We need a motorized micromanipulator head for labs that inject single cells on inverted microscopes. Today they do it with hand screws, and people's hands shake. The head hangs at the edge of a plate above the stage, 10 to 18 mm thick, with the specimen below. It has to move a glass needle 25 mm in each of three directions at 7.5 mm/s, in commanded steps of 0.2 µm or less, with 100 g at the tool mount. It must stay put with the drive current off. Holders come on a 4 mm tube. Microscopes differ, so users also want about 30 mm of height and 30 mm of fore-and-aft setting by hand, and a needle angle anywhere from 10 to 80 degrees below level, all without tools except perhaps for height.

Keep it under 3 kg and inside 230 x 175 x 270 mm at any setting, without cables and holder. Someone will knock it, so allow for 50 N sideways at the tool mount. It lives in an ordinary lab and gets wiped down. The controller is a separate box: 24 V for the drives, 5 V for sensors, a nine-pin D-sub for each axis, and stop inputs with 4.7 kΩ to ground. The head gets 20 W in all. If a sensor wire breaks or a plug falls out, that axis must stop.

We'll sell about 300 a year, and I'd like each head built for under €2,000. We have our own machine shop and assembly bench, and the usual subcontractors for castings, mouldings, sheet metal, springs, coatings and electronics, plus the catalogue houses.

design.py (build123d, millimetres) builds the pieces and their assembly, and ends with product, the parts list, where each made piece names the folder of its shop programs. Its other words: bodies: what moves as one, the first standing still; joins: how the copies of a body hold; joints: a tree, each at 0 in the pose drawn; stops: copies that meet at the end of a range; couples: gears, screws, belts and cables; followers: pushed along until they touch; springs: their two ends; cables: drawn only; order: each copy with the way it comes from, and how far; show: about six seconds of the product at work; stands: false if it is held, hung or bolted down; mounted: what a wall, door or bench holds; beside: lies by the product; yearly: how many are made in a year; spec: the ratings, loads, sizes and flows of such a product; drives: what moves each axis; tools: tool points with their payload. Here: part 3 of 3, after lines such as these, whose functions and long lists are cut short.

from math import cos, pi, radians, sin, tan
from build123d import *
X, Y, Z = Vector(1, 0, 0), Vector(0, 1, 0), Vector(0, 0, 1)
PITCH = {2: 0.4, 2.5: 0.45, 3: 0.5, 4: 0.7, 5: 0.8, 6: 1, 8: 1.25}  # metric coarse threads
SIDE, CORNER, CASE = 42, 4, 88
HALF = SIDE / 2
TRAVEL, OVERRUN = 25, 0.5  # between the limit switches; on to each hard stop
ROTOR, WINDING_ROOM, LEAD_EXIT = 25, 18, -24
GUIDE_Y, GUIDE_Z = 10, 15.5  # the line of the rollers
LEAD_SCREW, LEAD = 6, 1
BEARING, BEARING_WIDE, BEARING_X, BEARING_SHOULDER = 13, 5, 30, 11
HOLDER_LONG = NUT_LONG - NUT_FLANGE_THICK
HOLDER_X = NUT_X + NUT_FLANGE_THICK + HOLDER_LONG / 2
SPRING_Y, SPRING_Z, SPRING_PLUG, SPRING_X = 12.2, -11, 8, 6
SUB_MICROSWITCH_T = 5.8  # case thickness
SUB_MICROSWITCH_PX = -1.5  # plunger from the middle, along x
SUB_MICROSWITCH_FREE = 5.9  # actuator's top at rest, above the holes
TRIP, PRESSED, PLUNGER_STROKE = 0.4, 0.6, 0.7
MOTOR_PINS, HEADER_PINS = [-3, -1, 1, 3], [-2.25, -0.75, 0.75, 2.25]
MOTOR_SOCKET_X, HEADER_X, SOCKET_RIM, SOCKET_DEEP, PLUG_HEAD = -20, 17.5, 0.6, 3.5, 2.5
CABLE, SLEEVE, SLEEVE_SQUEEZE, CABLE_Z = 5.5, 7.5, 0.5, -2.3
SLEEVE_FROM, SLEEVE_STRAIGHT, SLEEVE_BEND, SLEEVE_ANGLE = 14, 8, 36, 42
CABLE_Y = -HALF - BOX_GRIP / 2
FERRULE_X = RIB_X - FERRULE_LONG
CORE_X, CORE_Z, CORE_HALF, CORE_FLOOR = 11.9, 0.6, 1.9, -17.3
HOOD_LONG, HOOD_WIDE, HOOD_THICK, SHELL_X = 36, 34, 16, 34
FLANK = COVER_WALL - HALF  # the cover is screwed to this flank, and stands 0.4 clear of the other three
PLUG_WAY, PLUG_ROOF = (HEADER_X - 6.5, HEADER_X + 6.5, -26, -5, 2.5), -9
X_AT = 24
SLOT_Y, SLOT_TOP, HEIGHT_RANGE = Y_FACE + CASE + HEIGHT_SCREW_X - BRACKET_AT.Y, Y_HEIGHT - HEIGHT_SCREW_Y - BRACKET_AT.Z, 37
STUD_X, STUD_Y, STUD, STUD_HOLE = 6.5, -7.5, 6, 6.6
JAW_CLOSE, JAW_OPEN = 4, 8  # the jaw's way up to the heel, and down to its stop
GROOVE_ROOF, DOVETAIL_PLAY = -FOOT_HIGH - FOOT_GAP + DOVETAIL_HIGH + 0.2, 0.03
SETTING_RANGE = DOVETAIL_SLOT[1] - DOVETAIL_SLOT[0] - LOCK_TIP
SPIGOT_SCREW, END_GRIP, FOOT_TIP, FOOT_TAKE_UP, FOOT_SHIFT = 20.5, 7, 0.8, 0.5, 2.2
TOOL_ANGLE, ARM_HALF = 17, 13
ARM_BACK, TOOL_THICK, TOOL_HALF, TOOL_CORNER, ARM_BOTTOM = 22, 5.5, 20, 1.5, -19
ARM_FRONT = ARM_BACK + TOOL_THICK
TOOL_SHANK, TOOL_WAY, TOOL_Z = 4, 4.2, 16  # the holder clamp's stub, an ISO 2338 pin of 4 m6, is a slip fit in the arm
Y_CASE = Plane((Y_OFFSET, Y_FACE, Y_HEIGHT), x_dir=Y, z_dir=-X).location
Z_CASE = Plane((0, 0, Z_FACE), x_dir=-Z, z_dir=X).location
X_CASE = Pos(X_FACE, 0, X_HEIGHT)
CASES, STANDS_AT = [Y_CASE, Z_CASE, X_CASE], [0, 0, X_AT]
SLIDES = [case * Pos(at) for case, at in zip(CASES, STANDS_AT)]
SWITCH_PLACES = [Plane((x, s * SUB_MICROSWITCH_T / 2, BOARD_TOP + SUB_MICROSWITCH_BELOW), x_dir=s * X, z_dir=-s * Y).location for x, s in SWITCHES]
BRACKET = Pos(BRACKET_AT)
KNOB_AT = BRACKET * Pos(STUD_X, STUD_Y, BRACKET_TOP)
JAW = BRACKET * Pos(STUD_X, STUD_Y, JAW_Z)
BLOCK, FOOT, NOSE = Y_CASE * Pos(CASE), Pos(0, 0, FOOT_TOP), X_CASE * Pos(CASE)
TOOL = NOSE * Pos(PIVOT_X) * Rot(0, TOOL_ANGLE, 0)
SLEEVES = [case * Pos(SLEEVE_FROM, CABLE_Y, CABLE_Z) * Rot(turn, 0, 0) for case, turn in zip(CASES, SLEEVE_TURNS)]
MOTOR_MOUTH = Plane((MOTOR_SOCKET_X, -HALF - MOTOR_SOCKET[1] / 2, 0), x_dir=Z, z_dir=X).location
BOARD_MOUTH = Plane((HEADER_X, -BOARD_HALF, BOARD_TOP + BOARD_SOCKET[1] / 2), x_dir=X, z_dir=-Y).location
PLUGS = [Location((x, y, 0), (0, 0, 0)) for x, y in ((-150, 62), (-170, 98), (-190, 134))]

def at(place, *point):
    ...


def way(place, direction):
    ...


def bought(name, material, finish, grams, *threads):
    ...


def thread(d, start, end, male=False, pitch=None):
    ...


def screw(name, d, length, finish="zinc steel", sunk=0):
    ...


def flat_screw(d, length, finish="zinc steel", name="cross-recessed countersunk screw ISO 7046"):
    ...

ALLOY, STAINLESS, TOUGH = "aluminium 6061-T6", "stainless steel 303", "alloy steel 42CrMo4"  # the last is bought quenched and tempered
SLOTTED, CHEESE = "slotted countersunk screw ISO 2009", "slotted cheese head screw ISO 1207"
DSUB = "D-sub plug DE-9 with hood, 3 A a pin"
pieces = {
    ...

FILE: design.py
    "Cable sleeve": bought("cable bend sleeve 5.5 x 7.5 x 33", "rubber", "#2b2f3d rubber", 0.8),
    "Cable ferrule": bought("crimp ferrule for a cable's jacket, 5.5 x 6.8 x 4", "brass", "tinned brass", 0.4),
    "Plug hood": bought(DSUB, "ABS", "grey plastic", 9),
    "Plug shell": bought(DSUB, "steel", "zinc steel", 3.5),
    "Cap spacer": bought("aluminium round spacer M3 x 4, plain, outside 6", "aluminium", "plain aluminium", 0.22),
    "Disc spring": {**bought("disc spring 10 x 3.2 x 0.4, 0.7 high, 130 N at half its travel", "spring steel 51CrV4", "blackened steel", 0.22),
                    "flexible": True},
    "Clamp screw": bought("knurled thumb screw DIN 653 M3x8", STAINLESS, "stainless steel", 2.5, thread(3, (0, 0, 0), (0, 0, -8), True)),
    "Closing screw": screw(CHEESE, 3, 25, "#a39a74 steel"),
    "Motor screw": screw(CHEESE, 3, 35),
    "Long motor screw": screw(CHEESE, 3, 45),
    "Plate screw": flat_screw(3, 8, "blackened steel"),
    "Box screw": flat_screw(3, 18, "blackened steel"),
    "Cross screw": flat_screw(2.5, 8, "blackened steel"),
    "Dovetail screw": flat_screw(3, 8, name=SLOTTED),
    "Lid screw": flat_screw(4, 8, name="slotted countersunk screw DIN 963"),
    "Block screw": {"bought": "ISO4762 M5x40", "finish": "blackened steel"},
    "Height screw": {"bought": "ISO4762 M5x60", "finish": "zinc steel"},
    "End screw": {"bought": "ISO4762 M5x16", "finish": "blackened steel"},
    "Z screw": {"bought": "ISO7045 M3x8", "finish": "blackened steel"},
    "Rail screw": {"bought": "ISO4762 M2x8"},
    "Carriage screw": {"bought": "ISO7380 M3x5"},
    "Nut screw": {"bought": "ISO4762 M2x6"},
    "Coupling screw": {"bought": "ISO4762 M2x6"},
    "Holder screw": {"bought": "ISO4762 M3x8"},
    "Tool plate screw": {"bought": "ISO4762 M2.5x6"},
    "Preload screw": {"bought": "ISO4026 M2.5x3"},
    "Spring plug": {"bought": "ISO4026 M8x6"},
    "Board screw": {"bought": "ISO7045 M2x6"},
    "Stop screw": {"bought": "ISO4762 M3x6"},
    "Lock nut": {"bought": "ISO4032 M4x0.5"},
    "Tool stud": bought("threaded stud DIN 976 M3x32", "stainless steel", "stainless steel", 1.4, thread(3, (0, 0, 0), (0, 0, 32), True)),
    "End dowel": {"bought": "ISO2338 3x10"},
    "Plate dowel": {"bought": "ISO2338 2.5x6"},
    "Knob pin": {"bought": "ISO2338 2.5x10"},
    "Height pin": {"bought": "ISO2338 3x24"},
    "Pivot pin": {"bought": "ISO2338 3x14"},
    "Spring rod": {"bought": "ISO2338 4x80"},
    "Clamp stub": {"bought": "ISO2338 4x20"},
}

AXES = ["Y", "Z", "X"]
PER_MODULE = {"Rail screw": 8, "Carriage screw": 8, "Preload screw": 4, **dict.fromkeys([
    "End dowel", "Fixed rail", "Roller cage", "Moving rail", "Plate dowel", "Plate screw", "Nut screw", "Bearing inner ring", "Bearing outer ring",
    "Coupling screw", "Motor bearing", "Board shim", "Board screw", "Limit switch", "Switch terminals", "Switch plunger", "Box screw"], 2)}


def of(k, *names):
    """The copies of these pieces in module k."""
    return [f"{name}-{k * n + i + 1}" for name in names for n in [PER_MODULE.get(name, 1)] for i in range(n)]


def numbered(name, *numbers):
    return [f"{name}-{n}" for n in numbers]


def ones(*names):
    return [f"{name}-1" for name in names]


SPRING_SETS = [ones("Spring rod", "Preload spring", "Spring plug"), [], ["Spring rod-2", "Stretched spring-1", "Spring plug-2"]]
CLOSING_SCREWS = [numbered("Closing screw", 1, 2), numbered("Motor screw", 5, 6), numbered("Closing screw", 3, 4)]
MOUNTING_SCREWS = [numbered("Motor screw", 1, 2), numbered("Long motor screw", 1, 2), numbered("Motor screw", 3, 4)]
CAP_SPACERS, CROSS_SCREWS = numbered("Cap spacer", 1, 2, 3, 4), numbered("Cross screw", 1, 2, 3, 4)
DISCS, ACCESSORY = numbered("Disc spring", 1, 2), ones("Holder clamp", "Clamp stub", "Clamp screw")
MOTOR_PARTS = ["Motor front shield", "Motor stator", "Motor windings", "Motor bearing", "Motor rear shield", "Motor socket"]
CASE_BODIES, SLIDE_BODIES = ["Y case", "Z case", "X case"], ["cross slide", "cross slide", "X slide"]
SENSES = [1, 1, -1]  # whether the joint's plus takes the slide away from the motor


def case_parts(k):
    return [*of(k, "Module body", "Cover", "End dowel", "Fixed rail", "Roller cage", "Rail screw", "Preload screw", "Bearing outer ring",
                "Retaining ring", *MOTOR_PARTS, "Limit board", "Board shim", "Board screw", "Limit switch", "Switch terminals", "Board header",
                "Board plug", "Motor plug", "Cable box", "Box screw", "Cable ferrule", "Cable sleeve"),
            *SPRING_SETS[k], *CLOSING_SCREWS[k], *MOUNTING_SCREWS[k]]


def slide_parts(k):
    return of(k, "Moving rail", "Carriage", "Carriage screw", "Plate dowel", "Slide plate", "Plate screw", "Nut holder", "Holder screw", "Lead nut",
              "Nut screw")


bodies = {
    "bracket": ones("Clamp bracket", "Thrust washer", "Knob pin"),
    "knob": ones("Clamp knob"),
    "jaw": ones("Clamp jaw", "Clamp stud", "Stop washer", "Stop screw"),
    "Y case": [*case_parts(0), *ones("End block", "Block screw", "Height pin", "Height screw", "Height nut")],
    "cross slide": [*slide_parts(0), *slide_parts(1), "Cross plate-1", *CROSS_SCREWS, *numbered("Z screw", 1, 2)],
    "Z case": [*case_parts(1), *CAP_SPACERS, *ones("Motor cap", "Cap lid", "Lid screw", "Spigot", "End screw", "Foot", "Foot screw", "Lock screw")],
    "X slide": [*slide_parts(2), "Dovetail rail-1", *numbered("Dovetail screw", 1, 2)],
    "X case": [*case_parts(2), "End screw-2", *ones("Nose block", "Pivot pin", "Friction washer", "Nose screw")],
    "tool head": [*ones("Tool arm", "Tool plate", "Slit washer", "Tool stud", "Tool nut"), *numbered("Tool plate screw", 1, 2), *DISCS],
}
joins = [[*ones(pin, seat), "press"] for pin, seat in (("Knob pin", "Clamp bracket"), ("Height pin", "End block"), ("Pivot pin", "Nose block"),
                                                       ("Clamp stub", "Holder clamp"))]
# Thread locker holds what turning or shaking would loosen: the stop screw, the tool stud, and in the modules the retaining rings,
# lock nuts, preload screws and spring plugs. It also keeps the jaw down on the stud's head while the clamp is open.
joins += [["Clamp stud-1", "Clamp jaw-1", "glue"], ["Stop screw-1", "Clamp stud-1", "glue"], ["Tool stud-1", "Tool arm-1", "glue"]]
joints = [
    {"name": "clamp knob", "type": "hinge", "on": "bracket", "moves": "knob", "at": at(KNOB_AT, 0, 0, 0), "axis": [0, 0, -1],
     "range": [-360 * JAW_OPEN, 360 * JAW_CLOSE]},
    {"name": "clamp jaw", "type": "slide", "on": "bracket", "moves": "jaw", "at": at(JAW, 0, 0, 0), "axis": [0, 0, 1],
     "range": [-JAW_OPEN, JAW_CLOSE]},
    {"name": "height", "type": "slide", "on": "bracket", "moves": "Y case", "at": at(BRACKET, 0, SLOT_Y, SLOT_TOP), "axis": [0, 0, 1],
     "range": [-HEIGHT_RANGE, 0], "holds_by": ["Height nut-1", "Clamp bracket-1"]},
    {"name": "Y", "type": "slide", "on": "Y case", "moves": "cross slide", "at": at(Y_CASE, CASE / 2, 0, GUIDE_Z), "axis": [0, 1, 0],
     "range": [-OVERRUN, TRAVEL + OVERRUN]},
    {"name": "Z", "type": "slide", "on": "cross slide", "moves": "Z case", "at": at(Z_CASE, CASE / 2, 0, GUIDE_Z), "axis": [0, 0, 1],
     "range": [-OVERRUN, TRAVEL + OVERRUN]},
    {"name": "X setting", "type": "slide", "on": "Z case", "moves": "X slide", "at": at(FOOT, 0, 0, GROOVE_ROOF), "axis": [1, 0, 0],
     "range": [-SETTING_RANGE, 0], "holds_by": ["Lock screw-1", "Dovetail rail-1"]},
    {"name": "X", "type": "slide", "on": "X slide", "moves": "X case", "at": at(X_CASE, CASE / 2, 0, GUIDE_Z), "axis": [1, 0, 0],
     "range": [X_AT - TRAVEL - OVERRUN, X_AT + OVERRUN]},
    {"name": "tool angle", "type": "hinge", "on": "X case", "moves": "tool head", "at": at(TOOL, 0, 0, 0), "axis": [0, 1, 0],
     "range": [-TOOL_ANGLE, 90 - TOOL_ANGLE], "holds_by": ["Nose screw-1", "Tool arm-1"]},
]

stops = [
    {"joint": "clamp jaw", "at": JAW_CLOSE, "between": ["Clamp jaw-1", "Clamp bracket-1"]},
    {"joint": "clamp jaw", "at": -JAW_OPEN, "between": ["Stop washer-1", "Clamp knob-1"]},
    *[{"joint": "height", "at": end, "between": [copy, "Clamp bracket-1"]} for end, copy in ((-HEIGHT_RANGE, "Height screw-1"), (0, "Height pin-1"))],
    *[{"joint": "X setting", "at": end, "between": ["Lock screw-1", "Dovetail rail-1"]} for end in (-SETTING_RANGE, 0)],
    *[{"joint": "tool angle", "at": end, "between": ["Tool arm-1", "Nose block-1"]} for end in (-TOOL_ANGLE, 90 - TOOL_ANGLE)],
]
couples = [{"follows": "clamp jaw", "drive": "clamp knob", "ratio": PITCH[STUD] / 360, "between": ["Clamp stud-1", "Clamp knob-1"]}]
followers, springs, drives = [], [], []
for k, (axis, case) in enumerate(zip(AXES, CASES)):
    body, board = of(k, "Module body", "Limit board")
    bodies[f"{axis} rotor"] = of(k, "Motor rotor", "Coupling", "Coupling screw", "Lead screw", "Lock nut", "Bearing inner ring")
    joins += [[pin, body, "press"] for pin in of(k, "End dowel")]
    joins += [[screwed, body, "glue"] for screwed in of(k, "Retaining ring", "Preload screw")] + [[*of(k, "Lock nut", "Lead screw"), "glue"]]
    joins += [[pin, *of(k, "Carriage"), "press"] for pin in of(k, "Plate dowel")]
    joins += [[*of(k, "Cable sleeve", "Cable box"), "clamp"]]
    joins += [[*of(k, "Coupling", shaft), "clamp"] for shaft in ("Motor rotor", "Lead screw")]
    joins += [[part, board, "solder"] for part in of(k, "Switch terminals", "Board header")]
    joints.append({"name": f"{axis} screw", "type": "hinge", "on": CASE_BODIES[k], "moves": f"{axis} rotor",
                   "at": at(case, BEARING_X + BEARING_WIDE, 0, 0), "axis": way(case, X)})
    couples.append({"follows": f"{axis} screw", "drive": axis, "ratio": -SENSES[k] * 360 / LEAD, "between": of(k, "Lead screw", "Lead nut")})
    stops += [{"joint": axis, "at": SENSES[k] * (end - STANDS_AT[k]), "between": [*of(k, part), body]}
              for end, part in ((-OVERRUN, "Lead nut"), (TRAVEL + OVERRUN, "Nut holder"))]
    if SPRING_SETS[k]:
        rod, spring, plug = SPRING_SETS[k]
        joins += [[rod, body, "press"], [plug, body, "glue"]]
        springs.append({"copy": spring, "from": [CASE_BODIES[k], at(case, SPRING_X, SPRING_Y, SPRING_Z)],
                        "to": [SLIDE_BODIES[k], at(SLIDES[k], HOLDER_X - HOLDER_LONG / 2, SPRING_Y, SPRING_Z)]})
    # 50 mN m at 450 rpm and 90 at a crawl, through a greased screw of 1 mm lead and 25 % efficiency, less the spring's 17 N
    drives.append({"joint": axis, "by": of(k, "Motor stator", "Motor rotor"), "rated": 60, "peak": 120, "speed": 7.5})
    for copy, place, end, name in zip(of(k, "Switch plunger"), SWITCH_PLACES, (0, TRAVEL), ("near", "far")):
        down = TRIP * (STANDS_AT[k] == end)
        bodies[f"{axis} {name} plunger"] = [copy]
        joints.append({"name": f"{axis} {name} switch", "type": "slide", "on": CASE_BODIES[k], "moves": f"{axis} {name} plunger",
                       "at": at(case * place, SUB_MICROSWITCH_PX, SUB_MICROSWITCH_FREE, SUB_MICROSWITCH_T / 2),
                       "axis": way(case, -Z), "range": [-down, PLUNGER_STROKE - down]})
        followers.append({"joint": f"{axis} {name} switch", "between": [copy, *of(k, "Nut holder")], "toward": -1})


def run(d, finish, body, place, points):
    return {"d": d, "finish": finish, "through": [[body, at(place, *p), way(place, Vector(v).normalized())] for p, v in points]}


COIL_AT, COIL_LONG, COIL_WIDE, COIL_TURN = (-150, -28), 72, 36, 140
LOOPS = [
    [("Y case", 46, 25, 199), ("Z case", 36, 26, 222), ("Z case", 22, 14, 240), ("Z case", 6, -17, 250), ("Z case", -14, -59, 250),
     ("Z case", -36, -95, 235), ("Z case", -58, -122, 194), ("bracket", -72, -142, 124), ("bracket", -68, -136, 52), ("bracket", -72, -104, 30)],
    [("Z case", -9, -47, 136), ("Z case", -20, -65, 144), ("Z case", -38, -90, 157), ("Z case", -53, -123, 161), ("bracket", -56, -158, 129),
     ("bracket", -52, -155, 58), ("bracket", -64, -112, 38)],
    [("X case", 45, -41, 60), ("Y case", 24, -91, 137), ("Y case", 12, -114, 150), ("Y case", 8, -145, 149),
     ("bracket", -8, -175, 114), ("bracket", -32, -165, 62), ("bracket", -57, -118, 46)],
]


def main_cable(k):
    """From the ferrule in the box through the sleeve, in a free loop to the coil, and on to the plug."""
    bend = radians(SLEEVE_ANGLE)
    start = run(CABLE, "#2b3050 rubber", CASE_BODIES[k], SLEEVES[k], [((FERRULE_X - SLEEVE_FROM, 0, 0), X), ((SLEEVE_STRAIGHT, 0, 0), X),
                ((SLEEVE_STRAIGHT + SLEEVE_BEND * sin(bend), SLEEVE_BEND * (cos(bend) - 1), 0), (cos(bend), -sin(bend), 0))])
    coil = Location((*COIL_AT, 0), (0, 0, COIL_TURN))
    turns = [at(coil, -COIL_LONG * cos(radians(a)), -COIL_WIDE * sin(radians(a)), 3 + 6 * k + max(0, 18 * (450 - a) / 360))
             for a in range(45, 496, 45)]
    end = ["bracket", at(PLUGS[k], 0, 0, HOOD_THICK / 2), way(PLUGS[k], X)]
    spots = [start["through"][-1][:2], *[(body, p) for body, *p in LOOPS[k]], *[("bracket", p) for p in turns], end[:2]]
    for (_, a), (body, p), (_, b) in zip(spots, spots[1:], spots[2:]):
        heading = ((Vector(p) - Vector(a)).normalized() + (Vector(b) - Vector(p)).normalized()).normalized()
        start["through"].append([body, list(p), [round(v, 3) for v in heading]])
    start["through"] += [end, ["bracket", at(PLUGS[k], 10, 0, HOOD_THICK / 2), way(PLUGS[k], X)]]
    return start


# Rails, from the controller in its own cabinet, through one screened 7-core cable and DE-9 plug for each module:
#   24 V, chopped to 1 A a phase: pins 1 to 4 -> motor plug in the cable box -> the two windings of the Y, Z or X motor (cores 0.14 mm2)
#   5 V, 2 mA: pin 5 -> board plug -> the limit switches' commons
#   ground: pin 9 -> the filter capacitors in the DE-9 plug, which lead to pins 6 and 7; it goes no further
#   near and far limit switch, closed until tripped: 470 ohms -> board plug -> pins 6 and 7 -> the controller's stop inputs, each with 4k7
#   to ground. An axis runs only while its line is high: a trip, a broken core, a loose plug, a short to the screen or no 5 V stops it.
#   The screen ends on the plug's shell. Mains, fuse and earth stay in the controller, which limits the current.
#   The head has no brake, encoder, fan or stop button: the screws lock themselves, and the controller cuts the motors' current.
cables = []
for k, case in enumerate(CASES):
    cables.append(main_cable(k))
    for motor_pin, pin, motor_colour, board_colour in zip(MOTOR_PINS, HEADER_PINS, ("red", "blue", "green", "black"),
                                                          ("brown", "yellow", "white", None)):  # the board plug's last pole is empty
        lane, groove = 0.6 * pin, (CORE_FLOOR + FLANK) / 2  # the cores lie side by side
        motor_plug, board_plug = (MOTOR_MOUTH * Pos(motor_pin, 0, PLUG_HEAD)).position, (BOARD_MOUTH * Pos(pin, 0, PLUG_HEAD)).position
        cables += [run(0.8, f"{colour} plastic", CASE_BODIES[k], case, points) for colour, points in (
            (motor_colour, [((FERRULE_X, CABLE_Y + lane, CABLE_Z + 1.9), -X), ((0, CABLE_Y + lane - 1, 3.8), -X),
                            ((-8, motor_plug.Y + lane - 2, 3.8 + 0.3 * motor_pin), -X), (motor_plug, -X)]),
            (motor_colour, [((LEAD_EXIT + 0.7 * lane, -HALF, 0.7 * lane), Y), ((LEAD_EXIT + 0.7 * lane, -17, 0.7 * lane), Y)]),
            (board_colour, [((FERRULE_X, CABLE_Y + lane, CABLE_Z + 1.1), -X), ((-3, CABLE_Y - 3.5, CORE_Z + lane), -X),
                            ((-3, CABLE_Y + 2.3, CORE_Z + lane), X), ((2, FLANK - 0.6, CORE_Z + lane), (1, 1, 0)), ((7, groove, CORE_Z + lane), X),
                            ((CORE_X + lane, groove, CORE_Z - 4), -Z), ((CORE_X + lane, groove, PLUG_ROOF + 1), -Z), (board_plug, Y)])) if colour]


def step(copies, place, direction, travel=30, **more):
    return {"put": copies, "from": way(place, direction), "travel": travel, **more}


def module_steps(k):
    case, axis = CASES[k], AXES[k]
    go = lambda direction, *names, travel=30: step(of(k, *names), case, direction, travel)
    pairs = lambda *names: zip(*[of(k, name) for name in names])
    motor = [*of(k, *MOTOR_PARTS, "Motor rotor")]
    capped = [step(CAP_SPACERS, case, -X), step(["Motor cap-1"], case, -X)] if axis == "Z" else []
    rail_screws, nut_screws = of(k, "Rail screw"), of(k, "Nut screw")
    return [
        {"put": of(k, "Module body")}, go(X, "End dowel"),
        # The carriage takes its dowels on the press's table, so that no press force goes through the rollers.
        {"group": f"{axis} carriage", "steps": [{"put": of(k, "Carriage")}, go(Z, "Plate dowel")]},
        # The preload presses each rail home on its shoulder, before the screws of the three that float are tightened.
        *[step(list(guide), case, Z) for guide in pairs("Fixed rail", "Roller cage", "Moving rail")], step(rail_screws[4:], case, Z),
        step([f"@{axis} carriage"], case, Z), go(Y, "Preload screw"), go(Z, "Carriage screw"), step(rail_screws[:4], case, Z),
        # Holder and nut float, on one slack screw, until the greased spindle has centred them.
        {"group": f"{axis} nut", "steps": [{"put": of(k, "Nut holder")}, go(-X, "Lead nut"), step(nut_screws[:1], case, X)]},
        step([f"@{axis} nut"], case, -Z, 50),
        {"group": f"{axis} spindle",
         "steps": [{"put": of(k, "Lead screw")},
                   *[step(list(rings), case, -X) for rings in list(pairs("Bearing inner ring", "Bearing outer ring"))[::-1]], go(-X, "Lock nut")]},
        step([f"@{axis} spindle"], case, -X, 90), go(-X, "Retaining ring", travel=40), go(Z, "Holder screw"), step(nut_screws[1:], case, X, 50),
        *[step([copy], case, -X, 100) for copy in SPRING_SETS[k]], go(-X, "Coupling", travel=40),
        step(motor, case, -X), *capped, step(CLOSING_SCREWS[k], case, -X, 50), step(MOUNTING_SCREWS[k], case, -X, 50), go(-Z, "Coupling screw"),
        {"group": f"{axis} board", "steps": [{"put": of(k, "Limit board")},
                                             *[step(list(switch), case, Z) for switch in pairs("Limit switch", "Switch terminals", "Switch plunger")],
                                             go(Z, "Board header")]},
        go(-Z, "Board shim"), step([f"@{axis} board"], case, -Z), go(-Z, "Board screw"),
        # Both plugs go in while their sockets lie open; the cable is then laid into the box, and the box goes on last.
        go(-Y, "Board plug"), go(X, "Cover", travel=100), go(Z, "Slide plate"), go(Z, "Plate screw"), go(X, "Motor plug", travel=10),
        {"group": f"{axis} box", "steps": [{"put": of(k, "Cable box")}, go(Y, "Cable ferrule"), go(X, "Cable sleeve")]},
        step([f"@{axis} box"], case, -Y), go(-Y, "Box screw"),
    ]


def fit(copies, direction, travel=30):
    return step(copies, Pos(), direction, travel)


order = [
    {"put": ["Clamp bracket-1"]}, fit(["Thrust washer-1"], Z), fit(["Clamp knob-1"], Z), fit(["Knob pin-1"], -X),
    {"group": "jaw", "steps": [{"put": ["Clamp jaw-1"]}, fit(["Clamp stud-1"], -Z, 120)]},
    fit(["@jaw"], -Z, 120), fit(["Stop washer-1"], Z), fit(["Stop screw-1"], Z),
    {"group": "Y module", "steps": [*module_steps(0), fit(["End block-1"], Y), fit(["Block screw-1"], Y, 50), fit(["Height pin-1"], X)]},
    fit(["@Y module"], -X, 40), fit(["Height nut-1"], X), fit(["Height screw-1"], -X, 70),
    fit(["Cross plate-1"], -X), fit(CROSS_SCREWS, -X),
    {"group": "Z module", "steps": [*module_steps(1), fit(["Cap lid-1"], Z), fit(["Lid screw-1"], Z), fit(["Spigot-1"], -Z),
                                    fit(["End screw-1"], -Z)]},
    fit(["@Z module"], -X, 40), fit(numbered("Z screw", 1, 2), X, 15),
    {"group": "X module", "steps": [
        *module_steps(2), fit(["Dovetail rail-1"], Z), fit(numbered("Dovetail screw", 1, 2), Z), fit(["Nose block-1"], X),
        fit(["End screw-2"], X, 40), fit(["Friction washer-1"], X),
        # A stepped pin through both bores centres the tool plate on the arm while its screws are tightened.
        {"group": "tool head", "steps": [{"put": ["Tool arm-1"]}, step(["Tool plate-1"], TOOL, X), step(numbered("Tool plate screw", 1, 2), TOOL, -X),
                                         step(["Slit washer-1"], TOOL, Z), fit(["Tool stud-1"], -Y, 40), fit(["Tool nut-1"], -Y),
                                         *[fit([disc], -Y) for disc in DISCS]]},
        fit(["@tool head"], X, 40), fit(["Pivot pin-1"], -Y, 50), fit(["Nose screw-1"], -Y), fit(["Foot-1"], -X, 100), fit(["Lock screw-1"], Z)]},
    {"put": ["@X module"], "path": [[0, FOOT_SHIFT, 0], [0, 0, -40]]}, fit(["Foot screw-1"], -Y),
    *[fit(of(k, "Plug hood", "Plug shell"), Z) for k in range(3)],
    fit(["Holder clamp-1"], Z), fit(["Clamp stub-1"], -X), fit(["Clamp screw-1"], Z),
]

product = {
    "name": "Motorized cell micromanipulator head",
    "yearly": 300,
    "pieces": pieces, "bodies": bodies, "joins": joins, "joints": joints, "stops": stops, "couples": couples, "followers": followers,
    "springs": springs, "drives": drives, "cables": cables, "order": order,
    "tools": [{"on": "Tool plate-1", "at": at(TOOL, ARM_FRONT + TOOL_THICK, 0, TOOL_Z), "payload_kg": 0.1}],
    "stands": False, "mounted": ["Clamp bracket-1"], "beside": ACCESSORY,
    "show": [{"move": {"Z": 24, "tool angle": 28}, "seconds": 1.4}, {"move": {"Y": 22}, "seconds": 1.2},
             {"move": {"X": 12, "Z": 12, "Y": 12}, "seconds": 1}, {"move": {"X": 22, "Z": 2}, "seconds": 0.6},
             {"move": {"X": 12, "Z": 12}, "seconds": 0.6}, {"move": {"X": 0, "Y": 0, "Z": 0, "tool angle": 0}, "seconds": 1.4}],
    "spec": {"grams": 2600, "volts": 24, "watts": 20,
             "loads": [{"joint": "clamp knob", "newton_metres": 1.5}, {"on": "Tool plate-1", "newtons": 50, "way": [0, 1, 0]}],
             "work": [{"drive": "clamp knob", "by": "hand", "out": "clamp jaw", "travel": JAW_OPEN + JAW_CLOSE, "newtons": 600}]},
}
